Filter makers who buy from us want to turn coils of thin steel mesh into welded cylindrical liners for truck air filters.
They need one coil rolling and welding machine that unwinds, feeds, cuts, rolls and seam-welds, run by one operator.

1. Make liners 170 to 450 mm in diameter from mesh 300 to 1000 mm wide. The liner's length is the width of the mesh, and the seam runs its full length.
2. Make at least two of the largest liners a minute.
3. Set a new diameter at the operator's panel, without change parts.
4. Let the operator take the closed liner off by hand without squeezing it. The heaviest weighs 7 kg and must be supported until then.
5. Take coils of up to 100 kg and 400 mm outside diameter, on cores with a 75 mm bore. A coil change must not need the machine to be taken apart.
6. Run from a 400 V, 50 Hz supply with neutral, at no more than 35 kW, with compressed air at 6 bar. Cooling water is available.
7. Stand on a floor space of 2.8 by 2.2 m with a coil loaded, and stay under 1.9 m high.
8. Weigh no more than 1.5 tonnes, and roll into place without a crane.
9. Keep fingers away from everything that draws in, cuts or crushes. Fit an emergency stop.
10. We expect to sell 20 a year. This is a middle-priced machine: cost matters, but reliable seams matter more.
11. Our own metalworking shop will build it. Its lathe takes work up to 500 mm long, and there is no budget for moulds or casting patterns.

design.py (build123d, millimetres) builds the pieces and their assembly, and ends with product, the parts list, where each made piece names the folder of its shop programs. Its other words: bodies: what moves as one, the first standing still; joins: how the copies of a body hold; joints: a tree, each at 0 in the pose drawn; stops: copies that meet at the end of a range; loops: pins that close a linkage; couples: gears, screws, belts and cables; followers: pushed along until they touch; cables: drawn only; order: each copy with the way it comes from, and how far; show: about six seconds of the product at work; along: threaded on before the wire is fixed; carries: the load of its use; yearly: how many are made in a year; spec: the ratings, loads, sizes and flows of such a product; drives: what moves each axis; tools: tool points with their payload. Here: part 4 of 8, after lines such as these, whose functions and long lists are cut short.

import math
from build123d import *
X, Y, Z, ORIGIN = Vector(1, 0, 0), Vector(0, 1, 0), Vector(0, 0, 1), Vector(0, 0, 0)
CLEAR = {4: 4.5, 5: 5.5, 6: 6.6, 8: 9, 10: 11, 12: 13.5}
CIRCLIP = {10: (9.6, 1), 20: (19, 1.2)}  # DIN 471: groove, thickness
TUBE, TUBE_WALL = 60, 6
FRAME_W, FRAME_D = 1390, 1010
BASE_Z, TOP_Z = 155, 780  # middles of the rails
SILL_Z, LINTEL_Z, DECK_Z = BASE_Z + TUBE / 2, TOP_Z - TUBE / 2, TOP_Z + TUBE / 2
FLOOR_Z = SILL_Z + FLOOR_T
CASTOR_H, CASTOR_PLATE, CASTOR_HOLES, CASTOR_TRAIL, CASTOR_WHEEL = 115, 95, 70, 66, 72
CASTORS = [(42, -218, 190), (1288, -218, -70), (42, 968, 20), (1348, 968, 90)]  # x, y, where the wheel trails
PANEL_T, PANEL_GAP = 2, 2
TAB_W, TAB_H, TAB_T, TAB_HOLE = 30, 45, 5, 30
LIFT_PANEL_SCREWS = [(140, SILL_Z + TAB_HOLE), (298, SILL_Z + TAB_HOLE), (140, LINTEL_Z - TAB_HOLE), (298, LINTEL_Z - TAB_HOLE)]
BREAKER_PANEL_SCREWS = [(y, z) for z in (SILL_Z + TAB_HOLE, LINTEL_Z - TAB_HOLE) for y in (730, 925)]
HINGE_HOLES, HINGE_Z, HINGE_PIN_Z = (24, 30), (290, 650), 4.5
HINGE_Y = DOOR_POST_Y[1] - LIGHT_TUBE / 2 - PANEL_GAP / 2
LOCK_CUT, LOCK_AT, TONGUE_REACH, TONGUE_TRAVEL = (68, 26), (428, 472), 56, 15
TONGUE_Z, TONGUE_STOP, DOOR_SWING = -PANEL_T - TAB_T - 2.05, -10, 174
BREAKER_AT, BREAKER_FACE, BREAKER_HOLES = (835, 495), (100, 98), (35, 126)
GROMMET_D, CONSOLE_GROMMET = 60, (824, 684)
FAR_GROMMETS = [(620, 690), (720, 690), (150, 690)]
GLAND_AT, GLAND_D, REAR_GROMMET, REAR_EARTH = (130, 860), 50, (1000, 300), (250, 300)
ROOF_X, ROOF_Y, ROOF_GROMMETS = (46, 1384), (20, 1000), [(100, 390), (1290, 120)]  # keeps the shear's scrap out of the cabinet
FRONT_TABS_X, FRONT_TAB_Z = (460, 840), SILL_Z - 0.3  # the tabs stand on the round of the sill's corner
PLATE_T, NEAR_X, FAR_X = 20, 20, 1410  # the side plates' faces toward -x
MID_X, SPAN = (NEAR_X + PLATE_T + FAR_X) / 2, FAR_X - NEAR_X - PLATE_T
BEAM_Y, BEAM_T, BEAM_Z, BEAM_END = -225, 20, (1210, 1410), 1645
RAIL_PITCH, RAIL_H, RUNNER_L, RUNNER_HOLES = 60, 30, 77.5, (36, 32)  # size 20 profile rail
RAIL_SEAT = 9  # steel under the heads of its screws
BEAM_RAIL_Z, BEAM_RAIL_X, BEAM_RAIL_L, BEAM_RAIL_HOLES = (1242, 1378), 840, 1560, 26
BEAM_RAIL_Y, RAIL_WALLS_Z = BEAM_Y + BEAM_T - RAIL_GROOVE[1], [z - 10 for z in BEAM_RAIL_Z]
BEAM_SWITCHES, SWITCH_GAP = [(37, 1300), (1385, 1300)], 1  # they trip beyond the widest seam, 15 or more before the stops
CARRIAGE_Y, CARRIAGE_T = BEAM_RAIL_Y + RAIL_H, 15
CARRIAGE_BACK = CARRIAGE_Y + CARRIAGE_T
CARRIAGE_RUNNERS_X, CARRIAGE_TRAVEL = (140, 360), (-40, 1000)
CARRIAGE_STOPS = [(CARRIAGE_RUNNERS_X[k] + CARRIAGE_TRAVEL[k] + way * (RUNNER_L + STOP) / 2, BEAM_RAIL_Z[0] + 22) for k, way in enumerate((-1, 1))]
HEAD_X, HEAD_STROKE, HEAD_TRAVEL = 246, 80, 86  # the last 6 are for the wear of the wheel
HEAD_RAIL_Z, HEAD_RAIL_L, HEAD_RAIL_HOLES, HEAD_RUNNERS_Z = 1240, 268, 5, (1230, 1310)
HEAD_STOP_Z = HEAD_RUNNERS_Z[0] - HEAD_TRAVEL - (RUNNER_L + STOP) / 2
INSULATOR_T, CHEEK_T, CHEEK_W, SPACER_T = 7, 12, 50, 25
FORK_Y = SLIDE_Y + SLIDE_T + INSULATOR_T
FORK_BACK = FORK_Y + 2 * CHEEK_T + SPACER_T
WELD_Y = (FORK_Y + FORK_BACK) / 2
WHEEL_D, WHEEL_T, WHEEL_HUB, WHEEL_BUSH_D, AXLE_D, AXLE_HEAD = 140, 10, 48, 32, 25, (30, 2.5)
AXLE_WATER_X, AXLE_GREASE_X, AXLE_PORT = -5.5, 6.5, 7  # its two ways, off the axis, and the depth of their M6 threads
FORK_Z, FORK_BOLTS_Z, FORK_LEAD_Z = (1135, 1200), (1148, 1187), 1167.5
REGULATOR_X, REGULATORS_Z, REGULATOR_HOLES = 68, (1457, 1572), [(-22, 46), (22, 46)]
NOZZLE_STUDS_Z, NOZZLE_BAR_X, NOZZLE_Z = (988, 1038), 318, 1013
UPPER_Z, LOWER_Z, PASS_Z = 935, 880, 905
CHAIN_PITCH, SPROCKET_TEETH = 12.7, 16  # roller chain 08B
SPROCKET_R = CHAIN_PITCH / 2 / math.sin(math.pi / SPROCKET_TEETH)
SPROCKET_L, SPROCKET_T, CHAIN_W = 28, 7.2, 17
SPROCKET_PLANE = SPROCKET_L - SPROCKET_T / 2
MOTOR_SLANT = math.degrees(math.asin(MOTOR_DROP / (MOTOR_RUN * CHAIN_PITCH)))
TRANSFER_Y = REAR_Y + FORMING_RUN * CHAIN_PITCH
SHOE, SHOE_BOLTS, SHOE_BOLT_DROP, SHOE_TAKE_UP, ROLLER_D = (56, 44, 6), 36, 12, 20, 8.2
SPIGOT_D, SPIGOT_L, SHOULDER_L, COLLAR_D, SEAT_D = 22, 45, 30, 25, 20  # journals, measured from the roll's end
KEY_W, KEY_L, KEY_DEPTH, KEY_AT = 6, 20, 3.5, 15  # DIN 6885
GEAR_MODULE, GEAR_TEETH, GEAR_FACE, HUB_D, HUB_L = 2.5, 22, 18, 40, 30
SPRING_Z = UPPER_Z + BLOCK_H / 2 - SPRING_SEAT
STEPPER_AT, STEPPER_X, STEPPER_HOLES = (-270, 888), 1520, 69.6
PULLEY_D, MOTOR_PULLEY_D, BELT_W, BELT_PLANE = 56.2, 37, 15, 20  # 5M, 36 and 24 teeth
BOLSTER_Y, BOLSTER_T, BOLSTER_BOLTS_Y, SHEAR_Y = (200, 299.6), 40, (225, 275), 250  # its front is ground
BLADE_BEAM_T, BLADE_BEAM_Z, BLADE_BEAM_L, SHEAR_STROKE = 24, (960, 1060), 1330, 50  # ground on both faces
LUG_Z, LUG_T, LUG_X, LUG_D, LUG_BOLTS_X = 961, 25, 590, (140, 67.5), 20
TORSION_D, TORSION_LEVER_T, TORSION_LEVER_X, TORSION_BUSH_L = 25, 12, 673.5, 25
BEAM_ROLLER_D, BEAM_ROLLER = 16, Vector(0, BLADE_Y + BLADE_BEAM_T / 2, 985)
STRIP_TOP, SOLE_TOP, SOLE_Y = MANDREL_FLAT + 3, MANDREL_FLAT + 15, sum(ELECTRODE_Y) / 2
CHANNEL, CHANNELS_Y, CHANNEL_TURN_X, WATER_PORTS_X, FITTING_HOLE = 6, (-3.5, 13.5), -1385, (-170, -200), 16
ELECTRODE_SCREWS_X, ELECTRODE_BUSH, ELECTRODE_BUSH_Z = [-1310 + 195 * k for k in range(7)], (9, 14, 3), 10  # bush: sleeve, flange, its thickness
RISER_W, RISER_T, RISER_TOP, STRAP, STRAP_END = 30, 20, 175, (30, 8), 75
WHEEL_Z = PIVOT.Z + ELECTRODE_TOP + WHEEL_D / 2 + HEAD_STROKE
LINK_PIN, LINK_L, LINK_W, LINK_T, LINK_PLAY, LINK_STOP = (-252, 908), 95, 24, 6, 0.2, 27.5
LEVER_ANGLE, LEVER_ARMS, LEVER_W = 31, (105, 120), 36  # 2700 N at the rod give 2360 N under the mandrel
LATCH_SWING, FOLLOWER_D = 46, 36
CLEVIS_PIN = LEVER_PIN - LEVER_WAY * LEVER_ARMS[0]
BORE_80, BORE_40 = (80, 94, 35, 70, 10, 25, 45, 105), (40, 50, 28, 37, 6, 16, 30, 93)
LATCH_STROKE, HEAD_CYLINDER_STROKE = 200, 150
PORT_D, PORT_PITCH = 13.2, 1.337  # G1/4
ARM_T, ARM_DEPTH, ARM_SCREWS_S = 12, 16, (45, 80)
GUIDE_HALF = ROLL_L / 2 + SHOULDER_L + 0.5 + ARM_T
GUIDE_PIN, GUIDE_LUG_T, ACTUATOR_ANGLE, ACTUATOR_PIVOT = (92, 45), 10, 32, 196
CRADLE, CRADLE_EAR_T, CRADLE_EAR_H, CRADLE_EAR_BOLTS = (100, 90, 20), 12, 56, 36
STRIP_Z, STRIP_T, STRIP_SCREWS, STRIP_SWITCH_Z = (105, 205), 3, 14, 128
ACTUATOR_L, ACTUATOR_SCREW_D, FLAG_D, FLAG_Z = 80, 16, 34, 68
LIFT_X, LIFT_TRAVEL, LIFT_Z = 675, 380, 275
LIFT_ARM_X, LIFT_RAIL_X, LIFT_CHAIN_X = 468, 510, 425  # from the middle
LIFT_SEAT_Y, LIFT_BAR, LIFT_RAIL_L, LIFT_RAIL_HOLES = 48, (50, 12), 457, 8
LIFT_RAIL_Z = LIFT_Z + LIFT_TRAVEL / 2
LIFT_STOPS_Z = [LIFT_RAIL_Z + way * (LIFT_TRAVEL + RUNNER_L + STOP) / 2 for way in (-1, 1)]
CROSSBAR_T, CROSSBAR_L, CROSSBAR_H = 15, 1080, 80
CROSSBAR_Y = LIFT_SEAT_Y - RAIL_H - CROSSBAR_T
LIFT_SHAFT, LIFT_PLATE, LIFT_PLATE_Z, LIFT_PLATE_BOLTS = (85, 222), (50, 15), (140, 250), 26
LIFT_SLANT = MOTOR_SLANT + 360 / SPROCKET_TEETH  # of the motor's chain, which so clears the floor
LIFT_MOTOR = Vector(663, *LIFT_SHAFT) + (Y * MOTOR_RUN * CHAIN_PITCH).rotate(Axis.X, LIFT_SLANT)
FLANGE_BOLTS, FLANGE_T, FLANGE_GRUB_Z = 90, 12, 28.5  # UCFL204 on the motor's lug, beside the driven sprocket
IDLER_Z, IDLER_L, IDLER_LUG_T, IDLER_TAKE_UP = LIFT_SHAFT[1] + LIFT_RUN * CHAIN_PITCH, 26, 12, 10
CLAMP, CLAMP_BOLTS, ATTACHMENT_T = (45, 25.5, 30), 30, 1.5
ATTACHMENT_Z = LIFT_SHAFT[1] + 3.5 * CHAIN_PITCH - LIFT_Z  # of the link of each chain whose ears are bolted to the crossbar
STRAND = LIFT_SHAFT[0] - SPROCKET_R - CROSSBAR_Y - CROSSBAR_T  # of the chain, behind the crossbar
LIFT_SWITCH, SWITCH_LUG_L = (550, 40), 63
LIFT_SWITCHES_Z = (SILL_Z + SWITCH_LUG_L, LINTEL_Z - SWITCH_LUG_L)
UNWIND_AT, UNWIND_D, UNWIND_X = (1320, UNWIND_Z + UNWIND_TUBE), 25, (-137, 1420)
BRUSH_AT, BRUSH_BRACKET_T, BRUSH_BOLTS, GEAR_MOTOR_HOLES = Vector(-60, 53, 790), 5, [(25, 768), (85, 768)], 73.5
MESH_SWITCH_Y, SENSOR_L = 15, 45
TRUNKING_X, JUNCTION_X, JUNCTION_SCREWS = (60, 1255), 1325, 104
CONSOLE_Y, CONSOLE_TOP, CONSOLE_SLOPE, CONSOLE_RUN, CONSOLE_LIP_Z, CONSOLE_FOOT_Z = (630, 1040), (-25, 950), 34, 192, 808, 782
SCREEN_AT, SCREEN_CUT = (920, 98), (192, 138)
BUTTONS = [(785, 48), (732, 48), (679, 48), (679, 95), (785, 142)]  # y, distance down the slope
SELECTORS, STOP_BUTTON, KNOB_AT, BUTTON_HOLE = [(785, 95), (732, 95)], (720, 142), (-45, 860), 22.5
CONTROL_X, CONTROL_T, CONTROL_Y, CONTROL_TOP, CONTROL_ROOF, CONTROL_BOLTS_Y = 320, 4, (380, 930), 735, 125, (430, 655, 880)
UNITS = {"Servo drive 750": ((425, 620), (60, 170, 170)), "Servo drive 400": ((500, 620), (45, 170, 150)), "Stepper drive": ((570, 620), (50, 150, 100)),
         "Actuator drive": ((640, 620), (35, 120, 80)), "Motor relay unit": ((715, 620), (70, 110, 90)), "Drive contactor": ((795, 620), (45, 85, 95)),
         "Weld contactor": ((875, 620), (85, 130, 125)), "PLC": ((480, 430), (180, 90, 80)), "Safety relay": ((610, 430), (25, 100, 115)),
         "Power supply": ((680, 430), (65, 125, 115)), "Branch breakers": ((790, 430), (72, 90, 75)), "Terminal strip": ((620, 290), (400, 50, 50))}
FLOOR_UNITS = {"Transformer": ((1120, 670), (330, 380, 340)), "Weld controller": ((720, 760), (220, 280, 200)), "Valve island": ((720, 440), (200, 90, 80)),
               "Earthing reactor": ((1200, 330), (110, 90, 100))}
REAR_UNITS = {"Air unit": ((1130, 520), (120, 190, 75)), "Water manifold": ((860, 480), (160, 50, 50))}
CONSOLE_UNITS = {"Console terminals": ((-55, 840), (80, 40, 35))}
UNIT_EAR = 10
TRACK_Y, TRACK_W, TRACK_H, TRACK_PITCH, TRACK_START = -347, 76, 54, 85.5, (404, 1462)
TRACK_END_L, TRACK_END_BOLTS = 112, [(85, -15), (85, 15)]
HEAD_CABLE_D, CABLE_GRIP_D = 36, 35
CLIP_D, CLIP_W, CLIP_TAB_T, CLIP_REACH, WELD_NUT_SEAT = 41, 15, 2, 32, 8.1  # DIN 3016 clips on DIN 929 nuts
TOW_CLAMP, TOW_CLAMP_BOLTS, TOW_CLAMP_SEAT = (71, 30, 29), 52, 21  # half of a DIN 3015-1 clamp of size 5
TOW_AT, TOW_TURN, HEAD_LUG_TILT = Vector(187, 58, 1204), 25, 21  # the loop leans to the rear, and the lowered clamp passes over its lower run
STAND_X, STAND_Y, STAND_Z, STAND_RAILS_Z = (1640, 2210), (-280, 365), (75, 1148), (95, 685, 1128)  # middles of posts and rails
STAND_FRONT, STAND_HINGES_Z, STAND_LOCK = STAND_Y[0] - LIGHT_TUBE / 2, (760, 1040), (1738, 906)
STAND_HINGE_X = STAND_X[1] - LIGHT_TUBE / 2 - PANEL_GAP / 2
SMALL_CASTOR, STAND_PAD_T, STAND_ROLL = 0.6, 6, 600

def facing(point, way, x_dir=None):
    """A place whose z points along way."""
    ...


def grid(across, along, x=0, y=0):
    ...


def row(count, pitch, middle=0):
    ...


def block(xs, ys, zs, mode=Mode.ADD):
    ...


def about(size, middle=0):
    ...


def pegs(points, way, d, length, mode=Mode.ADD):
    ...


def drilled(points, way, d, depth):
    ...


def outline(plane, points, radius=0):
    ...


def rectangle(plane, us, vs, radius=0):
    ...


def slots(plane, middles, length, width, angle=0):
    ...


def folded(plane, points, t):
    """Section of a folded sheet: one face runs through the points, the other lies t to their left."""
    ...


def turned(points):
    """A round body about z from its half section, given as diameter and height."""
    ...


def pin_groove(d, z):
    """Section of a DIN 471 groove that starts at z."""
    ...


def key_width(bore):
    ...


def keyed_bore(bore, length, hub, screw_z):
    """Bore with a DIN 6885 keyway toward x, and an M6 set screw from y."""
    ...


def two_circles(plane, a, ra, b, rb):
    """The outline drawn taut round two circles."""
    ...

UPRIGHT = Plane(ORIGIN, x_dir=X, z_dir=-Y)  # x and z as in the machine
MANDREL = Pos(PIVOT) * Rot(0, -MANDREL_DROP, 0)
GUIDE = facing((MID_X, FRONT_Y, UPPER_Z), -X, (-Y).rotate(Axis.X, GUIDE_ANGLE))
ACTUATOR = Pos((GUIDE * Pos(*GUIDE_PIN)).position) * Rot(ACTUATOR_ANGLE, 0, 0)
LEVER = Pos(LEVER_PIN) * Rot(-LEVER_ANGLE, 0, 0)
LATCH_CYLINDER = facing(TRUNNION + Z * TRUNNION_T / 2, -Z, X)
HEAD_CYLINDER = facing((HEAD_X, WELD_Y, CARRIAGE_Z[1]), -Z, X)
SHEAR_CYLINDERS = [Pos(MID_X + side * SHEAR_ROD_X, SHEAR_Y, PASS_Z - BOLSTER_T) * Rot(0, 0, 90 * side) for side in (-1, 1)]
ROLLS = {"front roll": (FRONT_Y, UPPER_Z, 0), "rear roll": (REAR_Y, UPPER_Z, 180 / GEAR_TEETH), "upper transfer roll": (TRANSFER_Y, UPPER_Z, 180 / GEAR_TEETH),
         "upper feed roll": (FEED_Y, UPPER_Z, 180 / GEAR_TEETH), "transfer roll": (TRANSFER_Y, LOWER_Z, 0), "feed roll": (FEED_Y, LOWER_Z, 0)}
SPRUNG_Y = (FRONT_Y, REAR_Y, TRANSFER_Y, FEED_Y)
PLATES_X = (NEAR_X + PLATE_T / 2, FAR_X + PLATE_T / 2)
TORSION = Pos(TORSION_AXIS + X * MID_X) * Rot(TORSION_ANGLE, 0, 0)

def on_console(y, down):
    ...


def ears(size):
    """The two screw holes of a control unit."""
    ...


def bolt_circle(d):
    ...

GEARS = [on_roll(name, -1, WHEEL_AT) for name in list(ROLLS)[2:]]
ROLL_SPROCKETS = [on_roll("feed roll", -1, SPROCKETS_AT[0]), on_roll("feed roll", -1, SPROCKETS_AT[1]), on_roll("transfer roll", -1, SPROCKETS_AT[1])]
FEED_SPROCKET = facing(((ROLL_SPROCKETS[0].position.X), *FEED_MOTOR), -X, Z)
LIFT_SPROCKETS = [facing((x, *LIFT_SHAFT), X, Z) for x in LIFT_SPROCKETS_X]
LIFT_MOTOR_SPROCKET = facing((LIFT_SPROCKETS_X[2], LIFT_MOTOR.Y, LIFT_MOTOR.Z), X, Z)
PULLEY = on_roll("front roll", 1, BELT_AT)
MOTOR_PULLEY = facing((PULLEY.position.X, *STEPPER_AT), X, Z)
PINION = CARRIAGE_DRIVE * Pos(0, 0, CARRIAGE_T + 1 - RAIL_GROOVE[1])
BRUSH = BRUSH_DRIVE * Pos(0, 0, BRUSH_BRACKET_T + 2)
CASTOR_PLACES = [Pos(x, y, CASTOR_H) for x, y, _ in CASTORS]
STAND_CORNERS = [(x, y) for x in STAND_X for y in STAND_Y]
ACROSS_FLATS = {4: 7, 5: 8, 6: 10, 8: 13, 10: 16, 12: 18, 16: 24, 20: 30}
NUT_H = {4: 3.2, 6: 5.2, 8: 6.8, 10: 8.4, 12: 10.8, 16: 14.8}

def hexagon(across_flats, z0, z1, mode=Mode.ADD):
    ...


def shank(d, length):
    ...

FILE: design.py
def countersunk_screw(d, length):  # ISO 10642
    with BuildPart() as screw:
        turned([*shank(d, length), (d, -0.62 * d), (2.24 * d, 0), (0, 0)])
        hexagon(0.62 * d, -0.44 * d, 0, Mode.SUBTRACT)
    return screw.part


def hex_bolt(d, length):  # ISO 4017
    with BuildPart() as bolt:
        turned([*shank(d, length), (d, 0), (0, 0)])
        hexagon(ACROSS_FLATS[d], 0, {5: 3.5, 8: 5.3, 10: 6.4, 12: 7.5}[d])
    return bolt.part


def set_screw(d, length):  # ISO 4026
    with BuildPart() as screw:
        turned([*shank(d, length), (d, 0), (0, 0)])
        hexagon(d / 2, -d / 2, 0, Mode.SUBTRACT)
    return screw.part


def stud(d, length):
    with BuildPart() as rod:
        turned([*shank(d, length), (d, 0), (0, 0)])
    return rod.part


def nut(d, h=None):  # ISO 4032
    with BuildPart() as piece:
        hexagon(ACROSS_FLATS[d], 0, h or NUT_H[d])
        drilled([ORIGIN], Z, d, d)
    return piece.part


def thin_nut(d):  # ISO 4035
    return nut(d, d / 2)


def ring(bore, outside, length):
    with BuildPart() as piece:
        pegs([ORIGIN], Z, outside, length)
        drilled([ORIGIN], Z, bore, length)
    return piece.part


def dowel(d, length):  # ISO 2338
    with BuildPart() as pin:
        turned([(0, 0), (0.8 * d, 0), (d, 0.1 * d), (d, length - 0.1 * d), (0.8 * d, length), (0, length)])
    return pin.part


def make_key():  # DIN 6885 A, drawn in its seat for a wheel at the origin
    with BuildPart() as key:
        extrude(slots(Plane(X * (SEAT_D / 2 - KEY_DEPTH), x_dir=Z, z_dir=X), [(KEY_AT, 0)], KEY_L - KEY_W, KEY_W), amount=KEY_W, dir=X)
    return key.part


def circlip(d):  # DIN 471
    groove, t = CIRCLIP[d]
    with BuildPart() as clip:
        with BuildSketch():
            with Locations((0, 0.025 * d)):
                Circle(0.5 * d + 1.6)
            with Locations((0, -0.5 * d - 1)):
                Rectangle(0.3 * d + 5.6, 4)
            Circle(groove / 2, mode=Mode.SUBTRACT)
            with Locations((0, -d / 2)):
                Rectangle(0.12 * d + 1.2, d, mode=Mode.SUBTRACT)
            with Locations(*[(x, -0.5 * d - 1.2) for x in about(0.21 * d + 3.4)]):
                Circle(0.75, mode=Mode.SUBTRACT)
        extrude(amount=t)
    return clip.part


def fork_pin(d):
    """Headed pin of a DIN 71752 fork, whose middle lies on z = 0; the circlip sits at z = d."""
    with BuildPart() as pin:
        turned([(0, -1.15 * d), (1.4 * d, -1.15 * d), (1.4 * d, -d), (d, -d), *pin_groove(d, d + 0.1), (d, 1.2 * d + 0.5), (d - 1, 1.2 * d + 1), (0, 1.2 * d + 1)])
    return pin.part


def make_weld_stud():  # ISO 13918 PT
    with BuildPart() as piece:
        turned([(0, 0), (7.5, 0), (7.5, 1), (6, 1), (6, 15.5), (5, 16), (0, 16)])
    return piece.part


def make_cable_gland():  # its hexagon seats on z = 0
    with BuildPart() as gland:
        turned([(0, -15), (GLAND_D - 1.4, -15), (GLAND_D, -14.3), (GLAND_D, 0), (53, 0), (53, 27), (48, 35), (37, 39), (0, 39)])
        hexagon(55, 0, 9.4)
        hexagon(55, 10.4, 25)
        drilled([Z * -15], Z, 35, 54)
    return gland.part


def make_gland_nut():
    with BuildPart() as piece:
        hexagon(60, 0, 5)
        drilled([ORIGIN], Z, GLAND_D, 5)
    return piece.part


def make_beam_roller():  # its shoulder lies on z = 0
    with BuildPart() as roller:
        turned([*shank(6, 16), (6, 0), (12, 0), (12, 1), (BEAM_ROLLER_D, 1), (BEAM_ROLLER_D, 12), (0, 12)])
        hexagon(4, 8, 12, Mode.SUBTRACT)
    return roller.part


def make_collar():  # DIN 705 A 25
    with BuildPart() as collar:
        add(ring(UNWIND_D, 40, 16))
        drilled([Z * 8], Y, 6, 20)
    return collar.part


def make_flange_housing():  # UCFL204, its back on z = 0
    with BuildPart() as housing:
        for x in about(FLANGE_BOLTS):
            extrude(two_circles(Plane.XY, (0, 0), 30, (x, 0), 11.5), amount=FLANGE_T)
        pegs([ORIGIN], Z, 58, 25)
        drilled([ORIGIN], Z, 28.26, 25)
        drilled([X * x for x in about(FLANGE_BOLTS)], Z, 12, FLANGE_T)
    return housing.part


def make_flange_inner_ring():
    with BuildPart() as inner:
        turned([(SEAT_D, 2.3), (28.2, 2.3), (28.2, 33.3), (SEAT_D, 33.3)])
        drilled([Z * FLANGE_GRUB_Z], Y, 6, SEAT_D)
    return inner.part


def make_star_knob():  # DIN 6336
    with BuildPart() as knob:
        with BuildSketch(Plane.XY.offset(17)) as star:
            Circle(25)
            with PolarLocations(28, 7):
                Circle(7.5, mode=Mode.SUBTRACT)
            fillet(star.vertices(), 3)
        extrude(amount=17)
        fillet(knob.faces().sort_by(Axis.Z)[-1].edges(), 2)
        turned([*shank(10, 40), (10, 0), (18, 0), (18, 17), (0, 17)])
    return knob.part


def rod_fork(d):
    """DIN 71752, its pin on x through the origin and its thread toward z."""
    with BuildPart() as fork:
        block(about(2 * d), about(2 * d), (-1.2 * d, 2.5 * d))
        fillet(fork.edges().filter_by(Axis.X).group_by(Axis.Z)[0], 0.9 * d)
        pegs([Z * 2.5 * d], Z, 1.7 * d, 1.5 * d)
        block(about(1.02 * d), about(2 * d), (-2 * d, 2 * d), Mode.SUBTRACT)
        drilled([X * -d], X, d, 2 * d)
        drilled([Z * 2 * d], Z, d, 2 * d)
    return fork.part


def make_cam_follower():  # its shoulder lies on z = 0
    with BuildPart() as follower:
        turned([(0, -PLATE_T - 12), (15, -PLATE_T - 12), (16, -PLATE_T - 11.5), (16, 0), (26, 0), (26, 10), (FOLLOWER_D - 1, 10), (FOLLOWER_D, 10.5), (FOLLOWER_D, 33.5), (FOLLOWER_D - 1, 34), (0, 34)])
        hexagon(6, -PLATE_T - 12, -PLATE_T - 6, Mode.SUBTRACT)
    return follower.part


def rail_section(play=0):
    w, waist, h = 10 + play, 7.3 + play, 17.5 + play
    half = [(w, 0), (w, 8), (waist, 10), (waist, 12), (w, 14), (w, h - 1), (w - 1, h)]
    return outline(Plane.YZ, half + [(-y, z) for y, z in half[::-1]])


def profile_rail(length, holes):
    with BuildPart() as rail:
        extrude(rail_section(), amount=length / 2, both=True)
        drilled([X * x for x in row(holes, RAIL_PITCH)], Z, 6, RAIL_SEAT)
        drilled([(x, 0, RAIL_SEAT) for x in row(holes, RAIL_PITCH)], Z, 9.5, RAIL_H)
    return rail.part


def make_runner():
    with BuildPart() as runner:
        block(about(50.5), about(44), (4.6, RAIL_H))
        block(about(RUNNER_L), about(42.6), (4.6, RAIL_H - 1.3))
        extrude(rail_section(0.05), amount=RUNNER_L, both=True, mode=Mode.SUBTRACT)
        drilled([(*p, RAIL_H) for p in grid(*RUNNER_HOLES)], -Z, 5, 6)
    return runner.part


def sprocket_teeth(z):
    """Sixteen teeth for 08B chain, with a roller seat on x."""
    with BuildSketch(Plane.XY.offset(z)) as sketch:
        Circle(SPROCKET_R + 3.5)
        with PolarLocations(SPROCKET_R, SPROCKET_TEETH):
            Circle(4.35, mode=Mode.SUBTRACT)
            Polygon((-1.7, -4), (4, -6.4), (4, 6.4), (-1.7, 4), align=None, mode=Mode.SUBTRACT)
    return sketch.sketch


def sprocket(bore):
    with BuildPart() as wheel:
        pegs([ORIGIN], Z, 45, SPROCKET_L)
        extrude(sprocket_teeth(SPROCKET_L - SPROCKET_T), amount=SPROCKET_T)
        keyed_bore(bore, SPROCKET_L, 45, 8)
    return wheel.part


def make_idler_sprocket():
    with BuildPart() as wheel:
        extrude(sprocket_teeth(-SPROCKET_T / 2), amount=SPROCKET_T)
        pegs([Z * -6], Z, 40, 12)
        drilled([Z * -6], Z, 22.06, 12)
    return wheel.part


def make_idler_sleeve():
    with BuildPart() as sleeve:
        half = [(12.2, IDLER_L / 2), (18, IDLER_L / 2), (18, 8), (26, 8), (26, 6.05), (22, 6.05)]
        turned(half + [(d, -z) for d, z in half[::-1]])
    return sleeve.part


def roller_chain(run, slant=0):
    """Round a sprocket at the origin and one run pitches along x; their seats stand slant behind that line."""
    span, half, step = run * CHAIN_PITCH, SPROCKET_TEETH // 2, 360 / SPROCKET_TEETH
    rollers = []
    for k in range(run + half):
        s = k + (-slant / step) % 1
        p = Vector(s * CHAIN_PITCH, -SPROCKET_R) if s < run else X * span + (Y * -SPROCKET_R).rotate(Axis.Z, (s - run) * step)
        rollers += [p, X * span - p]
    with BuildPart() as chain:
        with BuildSketch(Plane.XY.offset(-CHAIN_W / 2)):
            with Locations((span / 2, 0)):
                SlotCenterToCenter(span, 2 * SPROCKET_R + 14)
                SlotCenterToCenter(span, 2 * SPROCKET_R - 14, mode=Mode.SUBTRACT)
        extrude(amount=CHAIN_W)
        block((-60, span + 60), about(120), about(7.75), Mode.SUBTRACT)
        pegs([p - Z * 5 for p in rollers], Z, ROLLER_D, 10)
    return chain.part


def make_chain_attachment():
    """Outer link with bent ears, which lie on the clamp."""
    face, t, zs = CLAMP[1], ATTACHMENT_T, about(23, ATTACHMENT_Z)
    with BuildPart() as link:
        block(about(CLAMP_BOLTS + 12), (face, face + t), zs)
        for side in (-1, 1):
            block((side * CHAIN_W / 2, side * (CHAIN_W / 2 + t)), (face, STRAND + 6), zs)
        drilled([(x, face, ATTACHMENT_Z) for x in about(CLAMP_BOLTS)], Y, CLEAR[4], t)
    return link.part


def timing_pulley(d, teeth, bore):
    flange_d, hub, near = d + 6, min(d - 5, HUB_D), BELT_PLANE - BELT_W / 2 - 1
    with BuildPart() as pulley:
        pegs([Z * near], Z, d, BELT_W + 2)
        drilled([(X * (d / 2 - 0.5)).rotate(Axis.Z, 360 * k / teeth) + Z * near for k in range(teeth)], Z, 3.2, BELT_W + 2)
        pegs([ORIGIN], Z, hub, near)
        pegs([Z * (near - 1.5), Z * (HUB_L - 1.5)], Z, flange_d, 1.5)
        keyed_bore(bore, HUB_L, hub, 5)
    return pulley.part


def timing_belt(span, d1, d2):
    with BuildPart() as belt:
        extrude(two_circles(Plane.XY, (0, 0), d1 / 2 + 1.7, (span, 0), d2 / 2 + 1.7), amount=BELT_W / 2, both=True)
        extrude(two_circles(Plane.XY, (0, 0), d1 / 2, (span, 0), d2 / 2), amount=BELT_W, both=True, mode=Mode.SUBTRACT)
    return belt.part


# ---------------------------------------------------------------- motors and cylinders: the face lies on z = 0, the shaft points to z


def clipped_square(size, corner, z0, z1):
    with BuildSketch(Plane.XY.offset(z0)) as sketch:
        Rectangle(size, size)
        chamfer(sketch.vertices(), corner)
    extrude(sketch.sketch, amount=z1 - z0)


def motor_shaft(d, length):
    with BuildPart() as shaft:
        turned([(0, -15), (d, -15), (d, length - 0.5), (d - 1, length), (0, length)])
        extrude(slots(Plane(X * (d / 2 - 1), x_dir=Z, z_dir=X), [(length - 13, 0)], KEY_L - key_width(d), key_width(d)), amount=key_width(d) / 2 + 0.5, dir=X)
    return shaft.part


def geared_servo(frame, pilot, circle, thread, shaft, reducer_l, motor_l):
    rear = -reducer_l - motor_l
    with BuildPart() as case:
        pegs([Z * 3], -Z, pilot, 3)
        pegs([ORIGIN], -Z, frame, reducer_l)
        clipped_square(frame, 4, -reducer_l, 25 - reducer_l)
        clipped_square(frame, 12, rear + 25, -reducer_l)
        pegs([Z * rear], Z, frame - 6, 25)
        for z in (rear + 4, rear + 40):  # encoder and power sockets
            block(about(20), (-frame / 2 - 12, 0), (z, z + 18))
        drilled([Z * 3], -Z, shaft + 0.06, 18.03)
        drilled(bolt_circle(circle), -Z, thread, 2 * thread + 2)
    return case.part


def stepper_section(z0, z1):
    with BuildSketch(Plane.XY.offset(z0)) as sketch:
        Rectangle(86, 86)
        with Locations(*grid(86, 86)):
            RectangleRounded(30, 30, 6, mode=Mode.SUBTRACT)
    extrude(sketch.sketch, amount=z1 - z0)


def stepper(length, pilot, bore, bore_depth):  # NEMA 34
    with BuildPart() as case:
        extrude(rectangle(Plane.XY, about(86), about(86), 5), amount=-10)
        stepper_section(-length, -10)
        pegs([ORIGIN], Z, pilot, 1.6)
        drilled(grid(STEPPER_HOLES, STEPPER_HOLES), -Z, 6.5, 10)
        drilled([Z * 1.6], -Z, bore + 0.06, bore_depth + 1.63)
    return case.part


def make_stepper_end_cap():
    with BuildPart() as cap:
        stepper_section(-151, -135)
        drilled([Z * -151], Z, 22, 0.5)
    return cap.part

def make_actuator_screw():
    """Tr 16 screw of the linear stepper with its switch flag; the fork's pin lies at z = 0."""
    d, top = ACTUATOR_SCREW_D, ACTUATOR_PIVOT + CRADLE[2] / 2 + ACTUATOR_L - 5
    with BuildPart() as screw:
        turned([(0, 24), (10, 24), (10, 50), (d, 50), (d, FLAG_Z - 2), (FLAG_D, FLAG_Z - 2), (FLAG_D, FLAG_Z + 2), (d, FLAG_Z + 2), (d, top), (0, top)])
    return screw.part


def gear_motor(length, encoder=0):
    with BuildPart() as case:
        extrude(rectangle(Plane.XY, about(90), about(90), 5), amount=-52)
        pegs([ORIGIN], Z, 36, 4)
        pegs([ORIGIN], -Z, 78, length - 30)
        with Locations((0, 0, -52)):
            with PolarLocations(40, 36):  # cooling ribs
                Box(5, 2.5, length - 82, align=(Align.CENTER, Align.CENTER, Align.MAX))
        clipped_square(90, 18, -length, 30 - length)
        pegs(lifted(grid(GEAR_MOTOR_HOLES, GEAR_MOTOR_HOLES), -52), -Z, 9, 5)  # heads of the gearbox's screws
        for way in (Y, -Y):  # and of the fan cowl's
            pegs([way * 45 + Z * (15 - length)], way, 6, 1.5)
        if encoder:
            pegs([Z * -length], -Z, 50, encoder)
        drilled([Z * 4], -Z, 15.06, 19.03)
        drilled(grid(GEAR_MOTOR_HOLES, GEAR_MOTOR_HOLES), -Z, 6, 16)
    return case.part


def make_brush():
    with BuildPart() as brush:
        turned([(0, 0), (34, 0), (34, 8), (94, 8), (100, 12), (100, 30), (94, 34), (0, 34)])
        keyed_bore(15, 34, 34, 4)
    return brush.part


def cylinder_ports(sizes, stroke):
    _, cap, cap_l, _, _, _, _, length = sizes
    return [(0, cap / 2, -cap_l / 2), (0, cap / 2, cap_l / 2 - length - stroke)]


def cylinder_caps(sizes, stroke):
    _, cap, cap_l, pitch, screw, rod, boss, length = sizes
    with BuildPart() as caps:
        for z in (-cap_l, -length - stroke):
            extrude(rectangle(Plane.XY.offset(z), about(cap), about(cap), 3), amount=cap_l)
        pegs([ORIGIN], Z, boss, 32)
        drilled([Z * 32], -Z, rod + 0.06, cap_l + 32)
        drilled(grid(pitch, pitch), -Z, screw, 18)
        drilled(cylinder_ports(sizes, stroke), -Y, PORT_D, 10)
    return caps.part


def cylinder_barrel(sizes, stroke):
    bore, _, cap_l, pitch, screw, _, _, length = sizes
    with BuildPart() as barrel:
        pegs([Z * -cap_l], -Z, bore + 6, length + stroke - 2 * cap_l)
        pegs([(*p, -cap_l) for p in grid(pitch, pitch)], -Z, screw, length + stroke - 2 * cap_l)  # tie rods
        drilled([ORIGIN], -Z, bore, length + stroke)
    return barrel.part


def piston_rod(sizes, end, stroke, out):
    bore, _, cap_l, _, _, rod, _, length = sizes
    shoulder, thread, _, thread_l = end
    rear, tip = cap_l - length - stroke + out, shoulder + out + thread_l
    front = rear + length - 2 * cap_l
    with BuildPart() as piece:
        turned([(0, rear), (bore - 0.1, rear), (bore - 0.1, front), (rod, front), (rod, tip - thread_l), (thread, tip - thread_l), (thread, tip - 1), (thread - 2, tip), (0, tip)])
    return piece.part


def make_flow_valve_stem():
    with BuildPart() as stem:
        turned([(0, -8), (PORT_D, -8), (PORT_D, 0), (18, 0), (18, 2), (13, 2), (13, 20), (6, 20), (6, 35), (11, 35), (11, 41), (0, 41)])
        hexagon(18, 20, 26)
    return stem.part


def make_flow_valve_body():
    with BuildPart() as body:
        pegs([Z * 2], Z, 21, 18)
        pegs([Z * 11], X, 16, 33)
        drilled([Z * 2], Z, 13, 18)
        drilled([(33, 0, 11)], -X, 8, 15)
    return body.part


def make_regulator():  # its bracket's back lies on y = 0
    with BuildPart() as body:
        extrude(rectangle(Plane.XY.offset(-30), about(40), (-50, -10), 4), amount=52)
        pegs([(0, -30, -30)], -Z, 28, 6)
        pegs([(0, -30, 22)], Z, 28, 2)
        with BuildSketch(Plane.XY.offset(24)):  # panel nut
            with Locations((0, -30)):
                Circle(17.5)
                with PolarLocations(18.5, 8):
                    Circle(2.5, mode=Mode.SUBTRACT)
        extrude(amount=7)
        with BuildSketch(Plane.XY.offset(31)):
            with Locations((0, -30)):
                Circle(15.5)
                with PolarLocations(16.5, 10):
                    Circle(2, mode=Mode.SUBTRACT)
        extrude(amount=31)
        extrude(rectangle(UPRIGHT.offset(50), about(29), about(29, -4), 2), amount=10)  # frame of the gauge
        drilled([(0, -60, -4)], Y, 23, 1)
        drilled([(0, -59, -4)], Y, 25, 1)
        for side in (-1, 1):
            drilled([(side * 20, -30, -8)], X * -side, PORT_D, 10)
    return body.part


def make_regulator_bracket():
    with BuildPart() as bracket:
        extrude(folded(Plane.YZ, [(-50, 22), (0, 22), (0, 56)], 2), amount=20, both=True)
        extrude(rectangle(UPRIGHT, about(60), about(20, REGULATOR_HOLES[0][1]), 3), amount=2)
        drilled([(0, -30, 22)], Z, 28, 2)
        drilled([(x, 0, z) for x, z in REGULATOR_HOLES], -Y, CLEAR[5], 2)
    return bracket.part


def make_regulator_dial():
    with BuildPart() as dial:
        pegs([(0, -58, -4)], -Y, 25, 1)
    return dial.part


def make_push_in_elbow():
    with BuildPart() as elbow:
        turned([(0, -8), (PORT_D, -8), (PORT_D, 0), (15, 0), (15, 20), (12, 22), (0, 22)])
        hexagon(15, 0, 6)
        pegs([Z * 14], X, 14, 22)
        drilled([(22, 0, 14)], -X, 8, 14)
    return elbow.part


def water_fitting(elbow):
    """Push-in fitting M6 for 6 mm tube; its hexagon seats on z = 0, and an elbow points along x."""
    with BuildPart() as fitting:
        turned([*shank(6, 5), (6, 0), (9, 0), (9, 19), (0, 19)])
        hexagon(10 if elbow else 12, 0, 4)
        pegs([Z * 4], Z, 12.8 if elbow else 11.8, 15)
        if elbow:
            pegs([Z * 13], X, 11.6, 21)
            drilled([Z * 13], X, 3, 21)
        drilled([Z * -5], Z, 3, 20)
        drilled(*(([(21, 0, 13)], -X) if elbow else ([Z * 19], -Z)), 6, 13)
    return fitting.part


def make_grease_nipple():  # DIN 71412 C: its head points along x, away from the water elbow
    head = [(0, 0), (0, 3), (7, 3), (9, 2.25), (10, 2.25), (11.5, 3.25), (12.5, 3.25), (14.5, 1.75), (14.5, 0)]
    with BuildPart() as nipple:
        turned([*shank(6, 5.5), (6, 0), (0, 0)])
        hexagon(9, 0, 12.5)
        revolve(outline(Plane.XY.offset(9), head), axis=Axis(Z * 9, X))
    return nipple.part


def make_nozzle():
    with BuildPart() as nozzle:
        turned([(0, -12), (10, -12), (10, 0), (16, 0), (16, 42), (0, 42)])
        hexagon(19, 20, 42)
        pegs([Z * 32], X, 10, 45)  # spout toward the wheel
        drilled([(45, 0, 32)], -X, 4, 45)
        drilled([Z * -12], Z, 4, 46)
    return nozzle.part


# ---------------------------------------------------------------- castors, fittings and controls


def castor_plate(k):
    """Top plate, levelling screw and rubber pad of a levelling castor; k is its size beside the large one."""
    with BuildPart() as piece:
        extrude(rectangle(Plane.XY, about(CASTOR_PLATE), about(CASTOR_PLATE), 8), amount=-4)
        turned([(0, -4), (64, -4), (64, -10), (20, -10), (20, -94), (62, -94), (62, -108), (56, -CASTOR_H), (0, -CASTOR_H)])
        drilled(grid(CASTOR_HOLES, CASTOR_HOLES), -Z, CLEAR[8], 4)
        scale(by=k)
    return piece.part


def castor_body(k):
    with BuildPart() as body:
        turned([(20, -10), (74, -10), (80, -14), (82, -66), (102, -72), (102, -90), (96, -94), (20, -94)])
        with BuildSketch(UPRIGHT) as cheek:
            Polygon((0, -14), (33, -14), (33, -26), (62, -34), (82, -74), (76, -94), (0, -94), align=None)
            fillet(cheek.vertices().filter_by_position(Axis.X, 40, 100), 12)
        extrude(amount=23, both=True)
        drilled([(CASTOR_TRAIL, -17, CASTOR_WHEEL / 2 - CASTOR_H)], Y, CASTOR_WHEEL + 4, 34)
        pegs([(CASTOR_TRAIL, -25, CASTOR_WHEEL / 2 - CASTOR_H)], Y, 12, 50)
        block((-60, -12), about(52), (-64, -28), Mode.SUBTRACT)  # window to the thumb wheel
        drilled([Z * -58], Z, 62, 24)
        drilled([ORIGIN], -Z, 20, CASTOR_H)
        scale(by=k)
    return body.part


def castor_wheel(k):
    with BuildPart() as wheel:
        pegs([(CASTOR_TRAIL, -16, CASTOR_WHEEL / 2 - CASTOR_H)], Y, CASTOR_WHEEL, 32)
        fillet(wheel.edges().filter_by(GeomType.CIRCLE), 5)
        drilled([(CASTOR_TRAIL, -16, CASTOR_WHEEL / 2 - CASTOR_H)], Y, 12, 32)
        scale(by=k)
    return wheel.part


def thumb_wheel(k):
    with BuildPart() as wheel:
        with BuildSketch(Plane.XY.offset(-56)):
            Circle(30)
            with PolarLocations(32, 10):
                Circle(5, mode=Mode.SUBTRACT)
            Circle(10, mode=Mode.SUBTRACT)
        extrude(amount=20)
        scale(by=k)
    return wheel.part


def make_levelling_foot():
    with BuildPart() as foot:
        turned([(0, 0), (80, 0), (80, 5), (66, 11), (24, 17), (16, 20), (16, 114), (14, 115), (0, 115)])
        hexagon(24, 26, 35)
    return foot.part


def hinge_leaf(side):
    """z stands off the panel and y runs along the pin; the leaf toward x carries the pin."""
    with BuildPart() as leaf:
        extrude(rectangle(Plane.XY, (side * 1, side * 19), about(46), 2), amount=2.5)
        pegs([(0, -23, HINGE_PIN_Z)], Y, 9, 46)
        for y0, y1 in [(-8.1, 8.1)] if side > 0 else [(-23, -8), (8, 23)]:
            block(about(10), (y0, y1), (0, 10), Mode.SUBTRACT)
        pegs([(0, -23, HINGE_PIN_Z)], Y, 4 if side > 0 else 4.1, 46, Mode.ADD if side > 0 else Mode.SUBTRACT)
        drilled([(side * HINGE_HOLES[0] / 2, y) for y in about(HINGE_HOLES[1])], Z, CLEAR[4], 2.5)
    return leaf.part


def make_flush_lock():
    w, h = LOCK_CUT
    with BuildPart() as lock:
        extrude(rectangle(Plane.XY, about(w + 6), about(h + 6), 2), amount=2)
        block(about(w), about(h), (-20, 0))
        for y in about(h):  # spring barbs behind the door
            block(about(20), about(1, y), (-PANEL_T - 2, -PANEL_T))
        drilled([(-20, 0, 2)], -Z, 16, 0.6)  # release button
        block((-8, 30), about(18), (1.4, 2), Mode.SUBTRACT)  # lift handle
        block(about(w), about(16.1), about(4.1, TONGUE_Z), Mode.SUBTRACT)
        extrude(slots(Plane.XY.offset(TONGUE_Z), [(TONGUE_STOP + TONGUE_TRAVEL / 2, 0)], TONGUE_TRAVEL, 4.04), amount=-20, mode=Mode.SUBTRACT)
    return lock.part


def make_lock_tongue():
    with BuildPart() as tongue:
        block((-TONGUE_REACH, 0), about(16), about(4, TONGUE_Z))
        drilled([(TONGUE_STOP, 0, TONGUE_Z + 2)], -Z, 4, 4)
    return tongue.part


def grommet(hole, panel):
    with BuildPart() as piece:
        turned([(hole - 10, -panel - 2), (hole + 3, -panel - 2), (hole + 3, -panel), (hole, -panel), (hole, 0), (hole + 9, 0), (hole + 7, 3), (hole - 10, 3)])
    return piece.part


def make_main_breaker():  # its face stands through the panel, whose inside lies on z = 0
    with BuildPart() as case:
        block(about(105), about(165), (-62, 0))
        block(about(BREAKER_FACE[0]), about(BREAKER_FACE[1]), (0, 7))
        block(about(30), about(52), (7, 11))
        block(about(16), (2, 16), (11, 28))  # toggle
        drilled(grid(*BREAKER_HOLES), -Z, 4, 12)
    return case.part


def control_unit(size):
    w, h, depth = size
    with BuildPart() as case:
        extrude(rectangle(Plane.XY, about(w), about(h), 2), amount=depth)
        block(about(w - 4), about(h + 3.4 * UNIT_EAR), (0, 2))
        for side in (-1, 1):  # terminal rows
            block(about(w - 8), about(14, side * (h / 2 - 7)), (depth - 10, depth), Mode.SUBTRACT)
        drilled(ears(size), Z, CLEAR[4], 2)
    return case.part


def floor_unit(size):
    w, d, h = size
    with BuildPart() as case:
        extrude(rectangle(Plane.XY, about(w), about(d), 8), amount=h)
        block(about(w), about(d + 4 * UNIT_EAR), (0, 4))
        for x in about(w / 2):  # terminals and ports
            block(about(w / 5, x), about(d / 6), (h, h + 20))
        drilled(grid(w - 30, d + 2 * UNIT_EAR), Z, CLEAR[6], 4)
    return case.part


def make_touch_screen():
    w, h = SCREEN_CUT
    with BuildPart() as case:
        extrude(rectangle(Plane.XY, about(w + 12), about(h + 8), 5), amount=6)
        block(about(w), about(h), (-30, 0))
        for y in about(h):  # spring clips behind the panel
            block(about(30), about(1.2, y), (-PANEL_T - 3, -PANEL_T))
        block(about(156), about(88, 4), (5, 6), Mode.SUBTRACT)
    return case.part


def make_screen_glass():
    with BuildPart() as glass:
        block(about(156), about(88, 4), (5, 5.8))
    return glass.part


def operator_stem(mode=Mode.ADD):
    block(about(8), about(8), (0, 6), mode)
    block(about(12), about(12), (-3, 0), mode)


def make_button_bezel():
    with BuildPart() as bezel:
        turned([(0, -12), (22, -12), (22, 0), (29.5, 0), (29.5, 9), (27, 11), (23, 11), (23, 6), (0, 6)])
        operator_stem(Mode.SUBTRACT)
    return bezel.part


def make_contact_block():  # with the nut that draws the bezel on to the panel
    with BuildPart() as piece:
        pegs([Z * -PANEL_T], -Z, 28, 12)
        block(about(30), about(36), (-32, -14))
        drilled([Z * -PANEL_T], -Z, 22, 11)
    return piece.part


def make_green_button():
    with BuildPart() as button:
        turned([(0, 6), (23, 6), (23, 13), (20, 14), (0, 14)])
        operator_stem()
    return button.part


def make_selector_knob():
    with BuildPart() as knob:
        pegs([Z * 6], Z, 23, 8)
        extrude(rectangle(Plane.XY.offset(14), about(8), about(27), 2), amount=13)
        operator_stem()
    return knob.part


def make_stop_mushroom():
    with BuildPart() as button:
        turned([(0, 6), (23, 6), (23, 18), (40, 22), (40, 30), (30, 34), (0, 35)])
        operator_stem()
    return button.part


def make_speed_knob():
    with BuildPart() as knob:
        turned([(0, 6), (23, 6), (23, 12), (26, 12), (24, 24), (0, 24)])
        operator_stem()
    return knob.part


def make_sensor():  # M8 x 1 barrel, its face on z = 0
    return stud(8, SENSOR_L)


def make_cable_lug():
    with BuildPart() as lug:
        extrude(rectangle(Plane.XY, (-14, 30), about(24), 4), amount=5)
        pegs([(22, 0, 11)], X, 22, 40)
        drilled([(62, 0, 11)], -X, 16, 32)
        drilled([ORIGIN], Z, 10.5, 5)
    return lug.part


def make_cable_clip():
    with BuildPart() as clip:
        with BuildSketch(Plane.YZ):
            Circle(CLIP_D / 2)
            with Locations((0, -CLIP_D / 2)):
                Rectangle(CLIP_REACH + 9, CLIP_TAB_T, align=Align.MIN)
            Circle(CABLE_GRIP_D / 2, mode=Mode.SUBTRACT)
        extrude(amount=CLIP_W / 2, both=True)
        drilled([(0, CLIP_REACH, -CLIP_D / 2)], Z, 6.4, CLIP_TAB_T)
    return clip.part


def make_weld_nut():  # DIN 929
    with BuildPart() as piece:
        hexagon(11, 0, 5)
        pegs([ORIGIN], -Z, WELD_NUT_SEAT - 0.2, 0.75)
        drilled([Z * 5], -Z, 6, 6)
    return piece.part


def make_tow_clamp_half():
    length, width, height = TOW_CLAMP
    with BuildPart() as half:
        extrude(rectangle(Plane.XY, about(length), about(width), 5), amount=height)
        drilled([Y * -width / 2], Y, CABLE_GRIP_D, width)
        drilled([X * x for x in about(TOW_CLAMP_BOLTS)], Z, CLEAR[6], height)
        drilled([(x, 0, TOW_CLAMP_SEAT) for x in about(TOW_CLAMP_BOLTS)], Z, 13, height)
    return half.part


def make_trunking():
    with BuildPart() as duct:
        block(TRUNKING_X, (-25, 0), (-30, 0))
        block(TRUNKING_X, (-23.5, -1.5), (-28.5, -1.5), Mode.SUBTRACT)
        with Locations(*[(x, -25, -17) for x in row(94, 12.5, sum(TRUNKING_X) / 2)]):
            Box(5, 4, 18, mode=Mode.SUBTRACT)
    return duct.part


def make_junction_box():
    with BuildPart() as box:
        block(about(JUNCTION_SCREWS - 16), (-32, 0), (-50, 7))
        block(about(JUNCTION_SCREWS + 12), (-2, 0), about(14))
        drilled([X * x for x in about(JUNCTION_SCREWS)], -Y, CLEAR[4], 2)
    return box.part


def track_wall(layer, x0, x1, eye=None):
    """One of the two 4 mm layers of a cable chain's side plates, rounded about a pin."""
    y = TRACK_W / 2 - 4 * layer
    for side in (-1, 1):
        block((x0, x1), (side * y, side * (y - 3.9 - 0.1 * (eye is None))), about(TRACK_H))
        if eye is not None:
            pegs([(eye, side * y, 0)], Y * -side, TRACK_H, 3.9)


def track_pins(x):
    for side in (-1, 1):
        pegs([(x, side * (TRACK_W / 2 - 5), 0)], Y * side, 12, 4.8)


def make_track_link():
    shoulder = TRACK_H / 2 + 2
    with BuildPart() as link:
        track_wall(0, 0, shoulder, 0)
        track_wall(1, TRACK_PITCH - shoulder, TRACK_PITCH, TRACK_PITCH)
        for layer in (0, 1):
            track_wall(layer, shoulder, TRACK_PITCH - shoulder)
        for z in about(TRACK_H - 5):  # crossbars
            block(about(22, TRACK_PITCH / 2), about(TRACK_W - 16), about(5, z))
        drilled([Y * -TRACK_W / 2], Y, 12.1, TRACK_W)
        track_pins(TRACK_PITCH)
    return link.part


def make_track_pin_lock():
    with BuildPart() as lock:
        for side in (-1, 1):
            with BuildSketch(UPRIGHT.offset(side * TRACK_W / 2)) as bone:
                RectangleRounded(57, 20, 8)
                with Locations((0, -52), (0, 52)):
                    Circle(45, mode=Mode.SUBTRACT)
            extrude(amount=side * 0.8)
    return lock.part


def make_track_clip():
    with BuildPart() as clip:
        for side in (-1, 1):
            for z in about(TRACK_H - 15):
                extrude(rectangle(UPRIGHT.offset(side * TRACK_W / 2), about(25, TRACK_PITCH / 2), about(14, z), 3), amount=0.8, dir=Y * -side)
    return clip.part


def track_end(layer):
    """End bracket of the cable chain: with the pins (inner layer), or with the eyes (outer layer)."""
    shoulder = TRACK_H / 2 + 2
    with BuildPart() as end:
        track_wall(layer, 0, shoulder, 0)
        block((shoulder, TRACK_END_L), about(TRACK_W), about(TRACK_H))
        block((shoulder, TRACK_END_L), about(TRACK_W - 16), (5 - TRACK_H / 2, TRACK_H), Mode.SUBTRACT)
        for side in (-1, 1):
            block((TRACK_END_L - 44, TRACK_END_L - 5), about(10, side * TRACK_W / 2), about(TRACK_H - 10), Mode.SUBTRACT)
        drilled([(x, y, -TRACK_H / 2) for x, y in TRACK_END_BOLTS], Z, CLEAR[6], 5)
        if layer:
            track_pins(0)
        else:
            drilled([Y * -TRACK_W / 2], Y, 12.1, TRACK_W)
    return end.part


# ---------------------------------------------------------------- where the copies stand

SIDES, HERE = (-1, 1), Location()
JOURNALS = [(name, side) for name in ROLLS for side in SIDES]
PLAIN_JOURNALS = [(name, -1 if name == "front roll" else 1) for name in ROLLS]
KNURLED_ROLLS = [Pos(MID_X, y, UPPER_Z) for y in SPRUNG_Y]
INNER_JOURNALS = [(y, side) for y in SIDES for side in SIDES]
TABS = [Pos(PANEL_T, y, z) * Rot(180 * (z > BASE_Z + 100), 0, 0) * Pos(0, 0, -TAB_HOLE) for y, z in LIFT_PANEL_SCREWS + BREAKER_PANEL_SCREWS]
TABS += [Pos(x, 0, FRONT_TAB_Z) * Rot(0, 0, 90) for x in FRONT_TABS_X]
CASTOR_BODIES = [place * Rot(0, 0, trail) for place, (_, _, trail) in zip(CASTOR_PLACES, CASTORS)]
STAND_CASTORS = [Pos(x, y, STAND_Z[0] - STAND_PAD_T) for x, y in STAND_CORNERS]
STAND_CASTOR_BODIES = [place * Rot(0, 0, trail) for place, trail in zip(STAND_CASTORS, (60, 110, 100, 80))]
HINGES = [facing((0, HINGE_Y, z), -X, Y) for z in HINGE_Z] + [facing((STAND_HINGE_X, STAND_FRONT, z), -Y, X) for z in STAND_HINGES_Z]
LOCKS = [facing((0, *LOCK_AT), -X, Y), facing((STAND_LOCK[0], STAND_FRONT, STAND_LOCK[1]), -Y, X)]
DOORS = ("side door", "stand door")
BREAKER = facing((PANEL_T, *BREAKER_AT), -X, -Y)
GROMMETS = [facing((0, *CONSOLE_GROMMET), -X), facing((REAR_GROMMET[0], FRAME_D + PANEL_T, REAR_GROMMET[1]), Y), *[facing((FRAME_W + PANEL_T, *p), X) for p in FAR_GROMMETS],
            *[Pos(*p, DECK_Z + PANEL_T) for p in ROOF_GROMMETS]]
UNIT_PLACES = {**{name: facing((CONTROL_X, *at), -X, -Y) for name, (at, _) in UNITS.items()}, **{name: Pos(*at, FLOOR_Z) for name, (at, _) in FLOOR_UNITS.items()},
               **{name: facing((x, FRAME_D + PANEL_T, z), Y, -X) for name, ((x, z), _) in REAR_UNITS.items()},
               **{name: facing((x, CONSOLE_Y[1] - PANEL_T, z), -Y, X) for name, ((x, z), _) in CONSOLE_UNITS.items()}}
PANEL_DEVICES = [*[on_console(*p) for p in (*BUTTONS, *SELECTORS, STOP_BUTTON)], facing((KNOB_AT[0], CONSOLE_Y[0], KNOB_AT[1]), -Y, X)]
BEAM_RAILS = [facing((BEAM_RAIL_X, BEAM_RAIL_Y, z), Y, X) for z in BEAM_RAIL_Z]
HEAD_RAIL = facing((HEAD_X, CARRIAGE_BACK, HEAD_RAIL_Z), Y, Z)
LIFT_RAILS = [facing((LIFT_X + side * LIFT_RAIL_X, LIFT_SEAT_Y, LIFT_RAIL_Z), -Y, Z) for side in SIDES]
CARRIAGE_RUNNERS = [rail * Pos(x - BEAM_RAIL_X, 0) for rail in BEAM_RAILS for x in CARRIAGE_RUNNERS_X]
HEAD_RUNNERS = [HEAD_RAIL * Pos(z - HEAD_RAIL_Z, 0) for z in HEAD_RUNNERS_Z]
LIFT_RUNNERS = [rail * Pos(LIFT_Z - LIFT_RAIL_Z, 0) for rail in LIFT_RAILS]
BEAM_STOPS = [facing((x, BEAM_Y + BEAM_T, z), Y, X) for x, z in CARRIAGE_STOPS]
HEAD_STOP = HEAD_RAIL * Pos(HEAD_STOP_Z - HEAD_RAIL_Z, 0)
LIFT_STOPS = [rail * Pos(z - LIFT_RAIL_Z, 0) for rail in LIFT_RAILS for z in LIFT_STOPS_Z]
LIFT_PLATES = [facing((0, *LIFT_SHAFT), -X, Z), facing((FRAME_W, *LIFT_SHAFT), X, Z)]
FLANGE = facing((LIFT_MOTOR.X, *LIFT_SHAFT), -X, Y)
CLAMPS = [Pos(LIFT_X + side * LIFT_CHAIN_X, CROSSBAR_Y + CROSSBAR_T, LIFT_Z) for side in SIDES]
SPRINGS = [Pos(x, y, SPRING_Z) for x in PLATES_X for y in SPRUNG_Y]
SETTING_POINTS = [(x, y) for x in PLATES_X for y in SPRUNG_Y if y != TRANSFER_Y]
BLADE_LUGS = [Pos(MID_X + side * LUG_X, SHEAR_Y, LUG_Z + LUG_T / 2) * Rot(0, 180 * (side < 0), 0) for side in SIDES]
GUIDE_ARMS = [GUIDE * Pos(0, 0, side * (GUIDE_HALF - ARM_T / 2)) for side in SIDES]
ACTUATOR_MOTOR = ACTUATOR * Pos(0, 0, ACTUATOR_PIVOT + CRADLE[2] / 2) * Rot(180, 0, 0)
STRIP = ACTUATOR * Pos(0, -CRADLE[1] / 2, 0)
LINKS_X = (NEAR_X - LINK_PLAY - LINK_T, NEAR_X + PLATE_T + LINK_PLAY)
FOLLOWER = LEVER * facing((PLATE_T / 2, LEVER_ARMS[1], 0), X)
REGULATORS = [Pos(REGULATOR_X, CARRIAGE_BACK, z) for z in REGULATORS_Z]
ELBOWS = [place * facing((side * 20, -30, -8), X * side, -Z) for place in REGULATORS for side in SIDES]
FLOW_VALVES = [place * facing(port, Y, way) for place, sizes, stroke, ways in (
    (LATCH_CYLINDER, BORE_80, LATCH_STROKE, (X, Z)), (HEAD_CYLINDER, BORE_40, HEAD_CYLINDER_STROKE, (-Z, Z)), *[(place, BORE_80, SHEAR_STROKE, (-Z, -Z)) for place in SHEAR_CYLINDERS])
    for port, way in zip(cylinder_ports(sizes, stroke), ways)]
LUGS = [MANDREL * Pos(STRAP_END - 20, 0, RISER_TOP + STRAP[1]) * Rot(0, 0, 90), facing((HEAD_X - CHEEK_W / 2, WELD_Y, FORK_LEAD_Z), -X, Y.rotate(Axis.X, HEAD_LUG_TILT))]
NOZZLE_BAR = Pos(NOZZLE_BAR_X, CARRIAGE_Y + CARRIAGE_T / 2, 0)
WELD_WHEEL, AXLE = facing((HEAD_X, WELD_Y, WHEEL_Z), Y), facing((HEAD_X, FORK_Y, WHEEL_Z), -Y, X)
WATER_ELBOWS = [facing((HEAD_X + AXLE_WATER_X, y, WHEEL_Z), way, Z - X) for y, way in ((FORK_Y - AXLE_HEAD[1], -Y), (FORK_BACK, Y))]
WATER_FITTINGS = [MANDREL * facing((x, SOLE_Y, STRIP_TOP), -Z) for x in WATER_PORTS_X]
ELECTRODE_BUSHES = [MANDREL * facing((x, SOLE_Y, ELECTRODE_BUSH_Z), -Z) for x in ELECTRODE_SCREWS_X]

SWITCHES = [*[facing((x, CARRIAGE_Y - SWITCH_GAP, z), Y) for x, z in BEAM_SWITCHES], *[facing((LIFT_SWITCH[0], CROSSBAR_Y + CROSSBAR_T + SWITCH_GAP, z), -Y) for z in LIFT_SWITCHES_Z],
            ACTUATOR * facing((0, -FLAG_D / 2 - SWITCH_GAP, STRIP_SWITCH_Z), Y)]
TORSION_LEVERS = [TORSION * Pos(x, 0, 0) for x in about(2 * TORSION_LEVER_X)]
FORK_PINS = [facing(CLEVIS_PIN, -X, Z), ACTUATOR * facing(ORIGIN, -X, Z)]
GLAND = facing((*GLAND_AT, SILL_Z), -Z, X)
# Earth studs, welded to the frame, the side door and the breaker panel, and bolted through the rear panel
EARTH_STUDS = [facing((TUBE, FRAME_D - TUBE / 2, 260), X), facing((PANEL_T, 600, 235), X), facing((PANEL_T, 780, 235), X), facing((REAR_EARTH[0], FRAME_D, REAR_EARTH[1]), -Y)]
MOTOR_CHAINS = [facing((ROLL_SPROCKETS[0] * Pos(0, 0, SPROCKET_PLANE)).position, -X, Y.rotate(Axis.X, -MOTOR_SLANT)),
                facing((LIFT_SPROCKETS[2] * Pos(0, 0, SPROCKET_PLANE)).position, X, Y.rotate(Axis.X, LIFT_SLANT))]
MOTOR_BELT_WAY = MOTOR_PULLEY.position - PULLEY.position
# Keyed wheels by the body that carries them: place, height of the set screw, bore.
WHEELS = {"front roll": [(PULLEY, 5, SEAT_D)], **{name: [(gear, (HUB_L + GEAR_FACE) / 2, SEAT_D)] for name, gear in zip(list(ROLLS)[2:], GEARS)},
          "lift shaft": [(place, 8, SEAT_D) for place in LIFT_SPROCKETS]}
MOTOR_WHEELS = {"feed motor": (FEED_SPROCKET, 8, SEAT_D), "roll motor": (MOTOR_PULLEY, 5, 14), "lift motor": (LIFT_MOTOR_SPROCKET, 8, 15), "pinion": (PINION, 5, 14), "brush": (BRUSH, 4, 15)}


def at(points, way, *frames):
    """Places of fasteners whose heads look toward way, in the machine or in each of the frames."""
    return [frame * facing(p, way) for frame in frames or [HERE] for p in points]


def direction(place, axis=Z):
    return (place * Pos(axis)).position - place.position


def lifted(points, z):
    return [(x, y, z) for x, y in points]


def hub_screw(place, z, bore):
    return place * facing((0, bore / 2 + 8, z), Y)
